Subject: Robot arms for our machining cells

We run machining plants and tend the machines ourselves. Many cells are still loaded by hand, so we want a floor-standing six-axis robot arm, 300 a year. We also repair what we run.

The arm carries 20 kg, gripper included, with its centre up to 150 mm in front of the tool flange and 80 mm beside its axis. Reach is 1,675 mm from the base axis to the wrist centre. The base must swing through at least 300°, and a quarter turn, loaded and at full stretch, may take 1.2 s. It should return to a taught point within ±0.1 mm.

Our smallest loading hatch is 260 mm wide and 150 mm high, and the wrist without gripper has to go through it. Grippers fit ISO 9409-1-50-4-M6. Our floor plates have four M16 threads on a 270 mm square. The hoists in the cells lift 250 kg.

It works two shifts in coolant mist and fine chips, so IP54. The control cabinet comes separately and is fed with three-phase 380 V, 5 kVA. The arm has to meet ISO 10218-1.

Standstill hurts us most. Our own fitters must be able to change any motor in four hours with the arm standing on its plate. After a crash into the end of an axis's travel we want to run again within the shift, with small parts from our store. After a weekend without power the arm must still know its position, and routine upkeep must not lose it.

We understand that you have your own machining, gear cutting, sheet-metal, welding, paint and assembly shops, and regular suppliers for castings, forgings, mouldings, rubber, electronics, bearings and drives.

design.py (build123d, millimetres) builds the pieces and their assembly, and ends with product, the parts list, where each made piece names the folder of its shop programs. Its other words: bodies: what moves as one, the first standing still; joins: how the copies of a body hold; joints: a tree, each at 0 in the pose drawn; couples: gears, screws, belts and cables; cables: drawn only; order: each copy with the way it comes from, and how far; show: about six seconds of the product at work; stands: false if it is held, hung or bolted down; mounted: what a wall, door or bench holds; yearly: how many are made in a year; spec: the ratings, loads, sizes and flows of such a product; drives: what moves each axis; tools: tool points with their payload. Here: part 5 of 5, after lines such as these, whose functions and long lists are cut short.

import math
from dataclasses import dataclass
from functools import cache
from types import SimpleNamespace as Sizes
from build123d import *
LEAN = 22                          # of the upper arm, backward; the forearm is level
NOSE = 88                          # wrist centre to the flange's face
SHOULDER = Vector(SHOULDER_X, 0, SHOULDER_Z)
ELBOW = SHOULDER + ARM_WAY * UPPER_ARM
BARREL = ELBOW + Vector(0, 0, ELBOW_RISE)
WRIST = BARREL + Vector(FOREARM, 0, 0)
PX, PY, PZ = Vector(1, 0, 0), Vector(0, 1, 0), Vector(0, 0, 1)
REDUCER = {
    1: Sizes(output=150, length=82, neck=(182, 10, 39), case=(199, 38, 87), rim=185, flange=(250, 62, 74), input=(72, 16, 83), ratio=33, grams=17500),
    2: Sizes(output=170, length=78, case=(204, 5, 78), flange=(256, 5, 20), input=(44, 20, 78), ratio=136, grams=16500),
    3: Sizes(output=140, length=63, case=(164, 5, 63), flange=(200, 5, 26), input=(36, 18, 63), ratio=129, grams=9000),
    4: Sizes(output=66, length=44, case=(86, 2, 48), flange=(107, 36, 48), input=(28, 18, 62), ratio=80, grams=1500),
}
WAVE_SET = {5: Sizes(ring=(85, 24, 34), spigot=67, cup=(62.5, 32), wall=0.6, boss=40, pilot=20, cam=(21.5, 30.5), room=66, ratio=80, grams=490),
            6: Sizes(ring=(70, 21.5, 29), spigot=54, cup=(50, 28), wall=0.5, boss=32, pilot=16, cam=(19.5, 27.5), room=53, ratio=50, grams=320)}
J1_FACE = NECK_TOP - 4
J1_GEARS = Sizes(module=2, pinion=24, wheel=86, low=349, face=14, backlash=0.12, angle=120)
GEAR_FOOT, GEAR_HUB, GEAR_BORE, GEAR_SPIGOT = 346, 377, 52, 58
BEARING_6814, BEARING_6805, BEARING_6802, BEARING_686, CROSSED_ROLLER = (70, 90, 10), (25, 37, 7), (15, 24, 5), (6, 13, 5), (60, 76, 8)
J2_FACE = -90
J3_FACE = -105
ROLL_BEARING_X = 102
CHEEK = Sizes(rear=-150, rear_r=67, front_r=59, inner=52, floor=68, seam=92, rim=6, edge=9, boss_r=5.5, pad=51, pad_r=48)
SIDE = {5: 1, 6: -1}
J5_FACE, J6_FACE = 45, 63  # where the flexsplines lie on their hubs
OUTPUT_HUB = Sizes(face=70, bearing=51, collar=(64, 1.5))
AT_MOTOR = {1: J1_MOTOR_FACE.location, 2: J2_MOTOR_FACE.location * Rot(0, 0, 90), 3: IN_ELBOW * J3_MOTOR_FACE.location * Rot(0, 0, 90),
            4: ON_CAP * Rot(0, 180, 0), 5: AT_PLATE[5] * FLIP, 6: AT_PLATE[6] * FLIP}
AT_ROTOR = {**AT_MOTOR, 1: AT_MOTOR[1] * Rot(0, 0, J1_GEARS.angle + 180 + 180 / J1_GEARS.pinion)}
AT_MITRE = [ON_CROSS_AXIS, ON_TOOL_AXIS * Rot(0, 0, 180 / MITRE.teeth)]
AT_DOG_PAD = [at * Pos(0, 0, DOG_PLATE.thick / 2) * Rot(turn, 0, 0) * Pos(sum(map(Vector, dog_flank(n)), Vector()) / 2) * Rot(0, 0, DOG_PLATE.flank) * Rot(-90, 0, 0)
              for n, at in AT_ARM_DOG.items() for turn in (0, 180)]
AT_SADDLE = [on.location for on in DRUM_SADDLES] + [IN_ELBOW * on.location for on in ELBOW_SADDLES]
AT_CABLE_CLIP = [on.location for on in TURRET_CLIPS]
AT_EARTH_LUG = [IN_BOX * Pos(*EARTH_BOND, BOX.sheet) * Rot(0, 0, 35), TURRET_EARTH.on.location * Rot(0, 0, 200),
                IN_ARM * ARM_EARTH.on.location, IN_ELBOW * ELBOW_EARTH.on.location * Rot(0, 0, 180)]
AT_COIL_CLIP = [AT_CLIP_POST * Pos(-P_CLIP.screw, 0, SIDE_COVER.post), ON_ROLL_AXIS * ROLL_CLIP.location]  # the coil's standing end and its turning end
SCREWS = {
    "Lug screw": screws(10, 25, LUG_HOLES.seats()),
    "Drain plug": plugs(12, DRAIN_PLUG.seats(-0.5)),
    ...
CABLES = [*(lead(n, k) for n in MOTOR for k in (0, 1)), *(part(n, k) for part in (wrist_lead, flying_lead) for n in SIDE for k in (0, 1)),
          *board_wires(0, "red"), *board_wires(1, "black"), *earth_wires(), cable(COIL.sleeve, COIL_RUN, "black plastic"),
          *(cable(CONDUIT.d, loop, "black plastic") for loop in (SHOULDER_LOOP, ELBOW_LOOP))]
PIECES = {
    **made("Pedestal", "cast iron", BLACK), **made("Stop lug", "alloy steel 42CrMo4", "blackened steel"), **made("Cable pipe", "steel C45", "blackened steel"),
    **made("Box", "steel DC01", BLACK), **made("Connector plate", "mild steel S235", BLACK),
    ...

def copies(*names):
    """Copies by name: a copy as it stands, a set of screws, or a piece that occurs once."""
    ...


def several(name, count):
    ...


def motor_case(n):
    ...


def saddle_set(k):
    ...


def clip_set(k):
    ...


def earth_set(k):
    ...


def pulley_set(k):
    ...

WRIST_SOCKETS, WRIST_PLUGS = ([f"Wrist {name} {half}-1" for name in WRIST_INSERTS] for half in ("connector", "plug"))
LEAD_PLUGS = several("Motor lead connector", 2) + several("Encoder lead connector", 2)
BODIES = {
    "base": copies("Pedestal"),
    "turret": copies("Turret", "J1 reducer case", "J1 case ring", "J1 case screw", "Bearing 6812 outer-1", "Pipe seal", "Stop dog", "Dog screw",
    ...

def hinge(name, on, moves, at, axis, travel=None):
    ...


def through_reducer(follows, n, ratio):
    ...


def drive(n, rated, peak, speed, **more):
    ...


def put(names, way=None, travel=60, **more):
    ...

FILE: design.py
def drive_in(name, first=0, last=None):
    """Screws of a set that all point the same way."""
    row = SCREWS[name]
    return put(copies(name)[first:last], Plane(row.seats[first]).z_dir, row.length + 4)


def from_the_side(name, centre):
    """Screws that come in from the side before they are driven, one after the other."""
    row, steps = SCREWS[name], []
    for copy, seat in zip(copies(name), row.seats):
        way, out = Plane(seat).z_dir, seat.position - Vector(centre)
        steps.append({"put": [copy], "path": [way * (row.length + 4), (out - way * out.dot(way)).normalized() * 200]})
    return steps


def fasten(names, at, travel=30, side=None):
    """A saddle, clip or lug, which may come in from a side, and then its screws."""
    way = Plane(at).z_dir
    first = {"put": [names[0]], "path": [way * travel, side * 200]} if side else put([names[0]], way, travel)
    return [first, put(list(names[1:]), way, travel)]


def earth(k):
    """A lug, its lock washer and its screw."""
    return [put(name, Plane(AT_EARTH_LUG[k]).z_dir, 30) for name in earth_set(k)]


def face_rings(n, way):
    return put(copies(f"J{n} carrier ring", f"J{n} centre ring"), way, 10)


def unit(n, way=None, travel=100):
    return put(copies(*(f"J{n} reducer {part}" for part in ("case", "output", "input"))), way, travel)


def both_rings(name, way, travel, k=1):
    return put([f"{name} {ring}-{k}" for ring in ("inner", "outer")], way, travel)


def motor_group(n, *steps, first=()):
    return {"group": f"J{n} motor", "steps": [put(copies(*motor_case(n), f"J{n} rotor")), *first, put(f"J{n} key", Plane(AT_ROTOR[n]).x_dir, 12), *steps]}


def pulley_steps(k, way):
    return [put(pulley_set(k)[1], way, 10), drive_in("Pulley screw", k - 1, k)]


def belt_drive(n):
    way, k = PY * SIDE[n], n - 4
    return [motor_group(n, put(f"Motor plate-{k}", way, 35), drive_in(f"J{n} motor screw"), put(f"Motor pulley-{k}", way, 35)),
            put(f"@J{n} motor", way, 160), drive_in(f"J{n} plate screw"), put(f"Driven pulley-{k}", way, 30), put(f"J{n} belt", way, 20),
            *pulley_steps(k, way), *pulley_steps(k + 2, way)]


# The main harness is fed down the J1 pipe with its crimped contacts first, which then snap into the base's connectors; it is laid in before
# its saddles and slit conduits are closed. The wrist's harness is clipped to the roll shaft and wound round it on the bench;
# its standing end is drawn out by the elbow's side opening, and is clipped and wired to the side cover before that goes on.
# The outside is painted over, screws and cover gaskets too. None of these is a step
# The roll shaft takes its seal and bearing on the press, and then pushes the seal home through a forked shim of 1 behind its flange.
# The J1 reducer is bolted into the upturned turret, and then from below into the pedestal, which stands on an open stand.
# The roll shaft's screws lie 230 down its bore, lined up by the dowel, and take a socket bit on an extension.
# A component set comes as three loose parts. Its flexspline is screwed down, packed with grease and spread by the wave generator before it meets the circular spline.
ORDER = [
    put("Pedestal"), put("Stop lug", PX, 20), drive_in("Lug screw"), put("Lug pad-1", PY, 10), put("Lug pad-2", -PY, 10), drive_in("Drain plug"),
    put("Pipe ring", PZ, 20), put("Cable pipe", PZ, 20), drive_in("Pipe screw"), put("J1 dowel", PZ, 20),
    {"group": "J1 reducer", "steps": [
        unit(1), put("J1 case ring", PZ, 30), face_rings(1, -PZ), put("Centre gear", PZ, 30), drive_in("Centre gear screw"),
        put(copies("Bearing 6812 inner-1", "Bearing 6812 outer-1"), PZ, 20)]},
    {"group": "turret", "steps": [put("Turret"), put("@J1 reducer", -PZ, 70), drive_in("J1 case screw"), put("Stop dog", -PZ, 20), drive_in("Dog screw")]},
    put("@turret", PZ, 170), drive_in("J1 carrier screw"), put("Pipe seal", PZ, 25), put("Pipe bush", PZ, 15),
    motor_group(1, put("J1 motor ring", -PZ), put("J1 pinion", -PZ), put("Pinion washer", -PZ, 10), drive_in("J1 pinion screw")),
    put("@J1 motor", PZ, 80), drive_in("J1 motor screw"),
    {"group": "J2 reducer", "steps": [unit(2), put("J2 case ring", PY, 80), face_rings(2, -PY)]}, put("@J2 reducer", -PY, 90), drive_in("J2 case screw"),
    motor_group(2, put("J2 motor ring", -PY), put("J2 pinion", -PY), drive_in("J2 pinion screw")), put("@J2 motor", PY, 150), drive_in("J2 motor screw"),
    drive_in("Turret plug", 0, 1), drive_in("Turret plug", 1),
    {"group": "arm", "steps": [
        put("Upper arm"), put(copies("J2 dowel", "J3 dowel"), PY, 20), drive_in("Hub plug"), put(several("Dog dowel", 4), PY, 20), put(copies("J2 stop dog", "J3 stop dog"), PY, 20),
        drive_in("Arm dog screw"), *(put(pad, Plane(at).z_dir, 10) for pad, at in zip(several("Dog pad", 4), AT_DOG_PAD)),
        put("Conduit elbow", PY, 20), drive_in("Conduit screw"), *earth(2)]},
    put("@arm", -PY, 40), drive_in("J2 large hub screw"), drive_in("J2 small hub screw"),
    {"group": "J3 reducer", "steps": [unit(3), put("J3 case ring", PY, 60), face_rings(3, -PY)]},
    {"group": "elbow", "steps": [put("Elbow housing"), put("@J3 reducer", -PY, 70), drive_in("J3 case screw"), drive_in("Elbow plug")]},
    put("@elbow", PY, 40), drive_in("J3 large hub screw"), drive_in("J3 small hub screw"),
    motor_group(3, put("J3 motor ring", -PY), put("J3 pinion", -PY), drive_in("J3 pinion screw")), put("@J3 motor", PY, 110), drive_in("J3 motor screw"),
    unit(4, -PX, 50), put("Rear cap", -PX, 40), drive_in("Cap screw"), motor_group(4, first=[put("Hub spacer", PX, 30)]), put("@J4 motor", -PX, 40),
    drive_in("J4 motor screw"), put("J4 hub screw", PX, 45), put("Coil guide", PX, 245), drive_in("Guide screw"),
    {"group": "roll shaft", "steps": [
        put("Roll shaft"), put("Roll seal", -PX, 230), put(copies("Bearing 6018 inner", "Bearing 6018 outer"), -PX, 210), put("Roll circlip", -PX, 190),
        put("Link dowel-1", -PX, 10), put("Link dowel-2", PX, 10), put("Window grommet", PZ, 20), *fasten(clip_set(4), AT_COIL_CLIP[1])]},
    put("@roll shaft", PX, 240), drive_in("Roll shaft screw"), put("Forearm tube", PX, 20), drive_in("Dome screw"),
    {"group": "J6 wave generator", "steps": [
        put("J6 reducer input"), both_rings("Bearing 686", PX, 10, 2), both_rings("Bearing 6805", -PX, 25),
        put("Mitre gear-2", -PX, 20), put("Mitre pin-2", Plane(AT_MITRE[1]).x_dir, 30)]},
    {"group": "J6 output", "steps": [
        put("Output hub"), both_rings("Roller bearing", -PX, 20), put("Lock nut", -PX, 10), put("J6 reducer output", -PX, 25), put("J6 output screw", -PX, 40),
        put("@J6 wave generator", -PX, 35)]},
    {"group": "nose", "steps": [
        put("Tilting body"), drive_in("Wrist plug", 0, 1), drive_in("Wrist plug", 1), put("J6 reducer case", PX, 45), put("J6 case screw", PX, 50),
        put("Link dowel-4", PY, 25), put("Face seal-1", PY, 10), put("Face seal-2", -PY, 10)]},
    {"group": "cross shaft", "steps": [
        put("Trunnion"), put("Cross seal", PY, 25), put(copies("Bearing 6002 inner-1", "Bearing 6002 outer-1"), PY, 15), put("Cross shaft", -PY, 80),
        put(copies("Bearing 6002 inner-2", "Bearing 6002 outer-2"), -PY, 35), put("Mitre gear-1", PY, 20), put("Mitre pin-1", PX, 30), put("Pulley key-2", PX, 12),
        put("Pivot shim", PY, 60)]},
    {"group": "J5 wave generator", "steps": [put("J5 reducer input"), both_rings("Bearing 686", -PY, 10), both_rings("Bearing 6802", PY, 25), put("Pulley key-1", PX, 12)]},
    {"group": "gear cap", "steps": [put("Gear cap"), put("J5 reducer case", -PY, 20), drive_in("J5 case screw")]},
    {"group": "flange", "steps": [put("Tool flange"), put("Link dowel-5", -PX, 10)]},
    {"group": "wrist", "steps": [
        put("Fork"), drive_in("Fork plug"), put("Link dowel-3", -PX, 10), put(copies("Bearing 6813 inner", "Bearing 6813 outer"), -PY, 45), both_rings("Bearing 6814", PY, 45),
        put("@nose", PX, 130), put("Pitch hub", PY, 65), put("J5 reducer output", PY, 50), put("J5 output screw", PY, 70), put("@J5 wave generator", PY, 55),
        put("@gear cap", PY, 40), drive_in("Gear cap screw"), put("@cross shaft", -PY, 90), drive_in("Trunnion screw"),
        put("@J6 output", PX, 70), put("Lock ring", PX, 20), put("Flange seal", PX, 12), put("@flange", PX, 15), drive_in("Flange screw"),
        *belt_drive(5), *belt_drive(6)]},
    put("@wrist", PX, 20), *from_the_side("Fork screw", WRIST),
    put("Plug plate", -PY, 30), drive_in("Plug plate screw"), *(put(name, -PY, 30) for name in LEAD_PLUGS), put(several("Cable tie", 2), in_place="tied"),
    put("Cover gasket-1", PY, 20), put("Wrist cover-1", PY, 20), drive_in("Far cover screw"),
    put("Cover gasket-2", -PY, 20), put("Wrist cover-2", -PY, 20), drive_in("Near cover screw"),
    {"group": "side cover", "steps": [
        put("Side cover"), put(several("Socket gasket", 2), PY, 10), put(WRIST_SOCKETS, PY, 15), drive_in("Socket screw"), put("Clip post", -PY, 10),
        *fasten(clip_set(3), AT_COIL_CLIP[0])]},
    put("Side gasket", PY, 10), put("@side cover", PY, 55), drive_in("Side cover screw"), put(WRIST_PLUGS, PY, 15), put(several("Harness wrap", 2), in_place="wound"),
    *[step for k, at in enumerate(AT_SADDLE, 1) for step in fasten(saddle_set(k), at, 35, PZ if k < 3 else None)],
    *[step for k in (1, 2) for step in fasten(clip_set(k), AT_CABLE_CLIP[k - 1])], *earth(1), *earth(3),
    put("Hatch gasket", PZ, 10), put("Hatch cover", PZ, 10), drive_in("Hatch screw"),
    {"group": "box", "steps": [
        put("Box"), put(several("Corner seam", 4), in_place="poured"), put(several("Standoff", 4), PX, 12), put(several("Clinch nut", 2), -PY, 4), put("Earth stud", PX, 18),
        *(put(name, -PX) for k in (1, 2) for name in (f"Stud lug-{k}", f"Earth washer-{k + 4}", f"Earth nut-{k}")),
        put(several("Pillar", 4), -PX), put(several("Bonded seal", 4), PX, 5), drive_in("Pillar screw"),
        put("Battery board", -PX), drive_in("Board screw")]},
    put("Grommet", -PX, 15), put("Duct gasket", -PX, 10), put(several("Box spacer", 5), -PX, 10), put("@box", -PX, 20), drive_in("Box screw"),
    *earth(0), put("Lid gasket", -PX, 10), put("Connector plate", -PX, 10),
    put(several("Bonded seal", 8)[4:], -PX, 5), drive_in("Plate screw"),
    put(several("Connector gasket", 3), -PX, 10), put(copies("Encoder connector", "Connector", "Main connector"), -PX, 25), drive_in("Connector screw"),
    {"group": "door", "steps": [put("Battery door"), put("Battery clip", -PY, 10), drive_in("Battery screw"), put("Battery", PZ, 60)]},
    put("Door gasket", PY, 10), put("@door", PY, 30), drive_in("Door screw"),
]

product = {
    "name": "Six-axis industrial robot arm, 20 kg",
    "yearly": 300,
    "pieces": PIECES,
    "bodies": BODIES,
    "joins": [
        ["Battery clip-1", "Battery-1", "clamp"], ["Roll circlip-1", "Roll shaft-1", "snap"],
        *[[seam, "Box-1", "glue"] for seam in several("Corner seam", 4)],
        *[[post, "Box-1", "press"] for post in several("Standoff", 4) + several("Clinch nut", 2) + copies("Earth stud")],
        ["Saddle-1", "Harness wrap-1", "clamp"], ["Saddle-4", "Harness wrap-2", "clamp"],
        *[[pad, "Stop lug-1", "glue"] for pad in several("Lug pad", 2)],
        *[[pad, f"J{n} stop dog-1", "glue"] for pad, n in zip(several("Dog pad", 4), (2, 2, 3, 3))],
        *[[f"Cable tie-{k}", held, "tie"] for k in (1, 2) for held in ("Plug plate-1", f"Motor lead connector-{k}", f"Encoder lead connector-{3 - k}")],
        # Each shaft is located by its reducer. The outer rings of the roll shaft's and the centre gear's bearings slide in their seats, so that both draw out.
        *[[ring, seat, "glue"] for ring, seat in (  # retaining compound
            ("Bearing 6813 inner-1", "Trunnion-1"), ("Bearing 6814 inner-1", "Pitch hub-1"), ("Bearing 6002 outer-1", "Trunnion-1"), ("Bearing 6002 outer-2", "Trunnion-1"),
            ("Bearing 6802 outer-1", "Gear cap-1"), ("Bearing 6805 outer-1", "Tilting body-1"))],
        *[[seal, "Tilting body-1", "press"] for seal in several("Face seal", 2)],  # held by their own stretch
        ["Pipe bush-1", "Cable pipe-1", "press"],  # its ribs are not drawn
        *[[a, b, "press"] for a, b in (  # seals, pins and dowels are drawn at their nominal sizes, without the oversize that they are sold with
            ("Grommet-1", "Pedestal-1"), ("Pipe seal-1", "Turret-1"), ("Roll seal-1", "Elbow housing-1"), ("Flange seal-1", "Tilting body-1"),
            ("Cross seal-1", "Trunnion-1"), ("Window grommet-1", "Roll shaft-1"), ("J1 dowel-1", "Pedestal-1"),
            *zip(several("Link dowel", 5), copies("Roll shaft", "Roll shaft", "Fork", "Tilting body", "Tool flange")),
            *((dowel, "Upper arm-1") for dowel in copies("J2 dowel", "J3 dowel") + several("Dog dowel", 4)), ("Mitre pin-1", "Mitre gear-1"), ("Mitre pin-2", "Mitre gear-2"),
            ("Bearing 6812 inner-1", "Centre gear-1"), ("Bearing 6018 inner-1", "Roll shaft-1"), ("Bearing 6813 outer-1", "Fork-1"),
            ("Bearing 6002 inner-1", "Cross shaft-1"), ("Bearing 6002 inner-2", "Cross shaft-1"), ("Bearing 6814 outer-1", "Fork-1"),
            ("Bearing 6802 inner-1", "J5 reducer input-1"), ("Bearing 686 inner-1", "J5 reducer input-1"),
            ("Bearing 6805 inner-1", "J6 reducer input-1"), ("Bearing 686 inner-2", "J6 reducer input-1"))],
    ],
    "joints": [
        hinge("J1", "base", "turret", (0, 0, J1_FACE + 40), PZ, [-170, 170]),
        hinge("J2", "turret", "upper arm", SHOULDER + PY * (J2_FACE + 40), PY, [LEAN - 85, LEAN + 150]),
        hinge("J3", "upper arm", "elbow", ELBOW + PY * (J3_FACE + 30), PY, [-175, 45]),
        hinge("J4", "elbow", "forearm", BARREL + PX * ROLL_BEARING_X, PX, [-180, 180]),
        hinge("J5", "forearm", "wrist", WRIST, PY, [-120, 120]),
        hinge("J6", "wrist", "flange", WRIST + PX * (OUTPUT_HUB.bearing + CROSSED_ROLLER[2] / 2), PX, [-360, 360]),
        hinge("J1 centre gear", "turret", "J1 centre gear", (0, 0, GEAR_HUB), PZ),
        hinge("J1 rotor", "turret", "J1 rotor", AT_MOTOR[1].position, PZ),
        hinge("J2 rotor", "turret", "J2 rotor", AT_MOTOR[2].position, PY),
        hinge("J3 rotor", "elbow", "J3 rotor", AT_MOTOR[3].position, PY),
        hinge("J4 rotor", "elbow", "J4 rotor", AT_MOTOR[4].position, PX),
        hinge("J5 input", "forearm", "J5 input", WRIST + PY * CHEEK.floor, PY),
        hinge("J5 rotor", "forearm", "J5 rotor", AT_MOTOR[5].position, PY),
        hinge("J6 input", "wrist", "J6 input", WRIST + PX * (J6_FACE - 30), PX),
        hinge("J6 cross shaft", "wrist", "J6 cross shaft", WRIST - PY * CHEEK.floor, -PY),
        hinge("J6 rotor", "forearm", "J6 rotor", AT_MOTOR[6].position, -PY),
    ],
    "couples": [
        through_reducer("J1 centre gear", 1, -REDUCER[1].ratio),
        {"follows": "J1 rotor", "drive": "J1 centre gear", "ratio": -J1_GEARS.wheel / J1_GEARS.pinion, "between": copies("J1 pinion", "Centre gear")},
        through_reducer("J2 rotor", 2, REDUCER[2].ratio),
        through_reducer("J3 rotor", 3, -REDUCER[3].ratio),
        through_reducer("J4 rotor", 4, -REDUCER[4].ratio),
        through_reducer("J5 input", 5, -WAVE_SET[5].ratio),
        {"follows": "J5 rotor", "drive": "J5 input", "between": ["Motor pulley-1", "Driven pulley-1"], "belt": "J5 belt-1"},
        through_reducer("J6 input", 6, -WAVE_SET[6].ratio),
        {"follows": "J6 cross shaft", "drive": "J6 input", "ratio": -1, "between": ["Mitre gear-1", "Mitre gear-2"]},
        # pitching J5 also turns the cross shaft against this belt, which the controller makes up for: only the drive's "with" says so
        {"follows": "J6 rotor", "drive": "J6 cross shaft", "between": ["Motor pulley-2", "Driven pulley-2"], "belt": "J6 belt-1"},
    ],
    # Rated torque = the motor's x ratio x efficiency: J1 9.55 x 118 x 0.8, J2 10 x 136 x 0.81, J3 3.8 x 129 x 0.84,
    # J4 1.27 x 80 x 0.66, J5 1.27 x 80 x 0.63, J6 0.64 x 50 x 0.7. The peaks of J1 and J6 are their drives', the others are the reducers'.
    # J1's reducer is rated 980 N m (2,450 while speeding up); its bearing takes a tilt of 2,450 N m (4,900 in a stop). Stretched out with 20 kg the arm
    # tilts it by 1,130 at rest, 1,940 while J2 speeds up in 0.35 s, and 3,340 at J2's peak.
    # With 20 kg centred 150 off the flange J5 holds 48 N m, and J6's bearing 36. While J2 speeds up in 0.35 s and J5 in 0.5 s they take 113 and 84;
    # while J2, J3 and J5 each do so in 0.5 s, 127 of J5's 178 and 94 of the bearing's static 290.
    "drives": [drive(1, 900, 1800, 150), drive(2, 1100, 2700, 130), drive(3, 410, 1030, 165),
               drive(4, 67, 178, 300), drive(5, 64, 178, 300), drive(6, 22, 66, 400, **{"with": "J5"})],
    "tools": [{"on": "Tool flange-1", "at": WRIST + PX * NOSE, "payload_kg": 20}],
    # Supply: a cabinet of its own (3 x 380 V, 5 kVA) holds six servo drives, the 24 V supply, the brake relays and the two-channel stop
    # circuit, which takes the torque off the drives and lets the brakes fall in. It reaches the arm through three coded connectors.
    #   Main connector-1: drives 1 to 3, 400 V, 19, 23 and 12 A peak on 40 A contacts, each with its brake relay, 24 V 0.9 A: power leads 4 x 1.5 (J3 4 x 1) + 2 x 0.5
    #   Connector-1: drives 4 to 6, 400 V, 4, 4 and 2 A peak, each with its brake relay, 24 V 0.3 A: power leads 4 x 0.5 + 2 x 0.25
    #   Encoder connector-1: the drives' inputs, 5 V 0.15 A each, and 3.6 V 0.3 mA from the battery by way of its board: six leads 3 x 2 x 0.14
    # The drives' breakers protect the leads; diodes and 100 ohms protect the cell. Earth goes to the box's stud, by a wire of 4 mm2 to a screw of its own
    # on the pedestal, turret, upper arm and elbow, and by each power lead to its motor's link.
    # Each motor has one power and brake lead and one encoder lead. The main harness twists in the J1 pipe and is clamped on the turret; from there two
    # conduits take it to the elbow. The wrist's harness plugs in at the side cover, is clipped to it, lies in a sleeved coil round the roll shaft, is clipped
    # to that, and runs through the forearm to the plugs of the motors' flying leads
    "cables": CABLES,
    "order": ORDER,
    "show": [
        {"move": {"J1": -40, "J2": 55, "J3": -25, "J5": 60}, "seconds": 1.2},
        {"move": {"J2": 68, "J3": -28, "J5": 50, "J6": 90}, "seconds": 0.6},
        {"move": {"J2": 25, "J3": -25, "J5": 90}, "seconds": 0.8},
        {"move": {"J1": 80, "J4": 150, "J5": -60, "J6": -180}, "seconds": 1.3},
        {"move": {"J2": 60, "J3": -35, "J4": 180, "J5": -65}, "seconds": 0.8},
        {"move": {"J1": 0, "J2": 0, "J3": 0, "J4": 0, "J5": 0, "J6": 0}, "seconds": 1.4},
    ],
    "stands": False,
    "mounted": ["Pedestal-1"],
    "spec": {"grams": 220000, "ip": 54, "volts": 380, "watts": 5000},
}
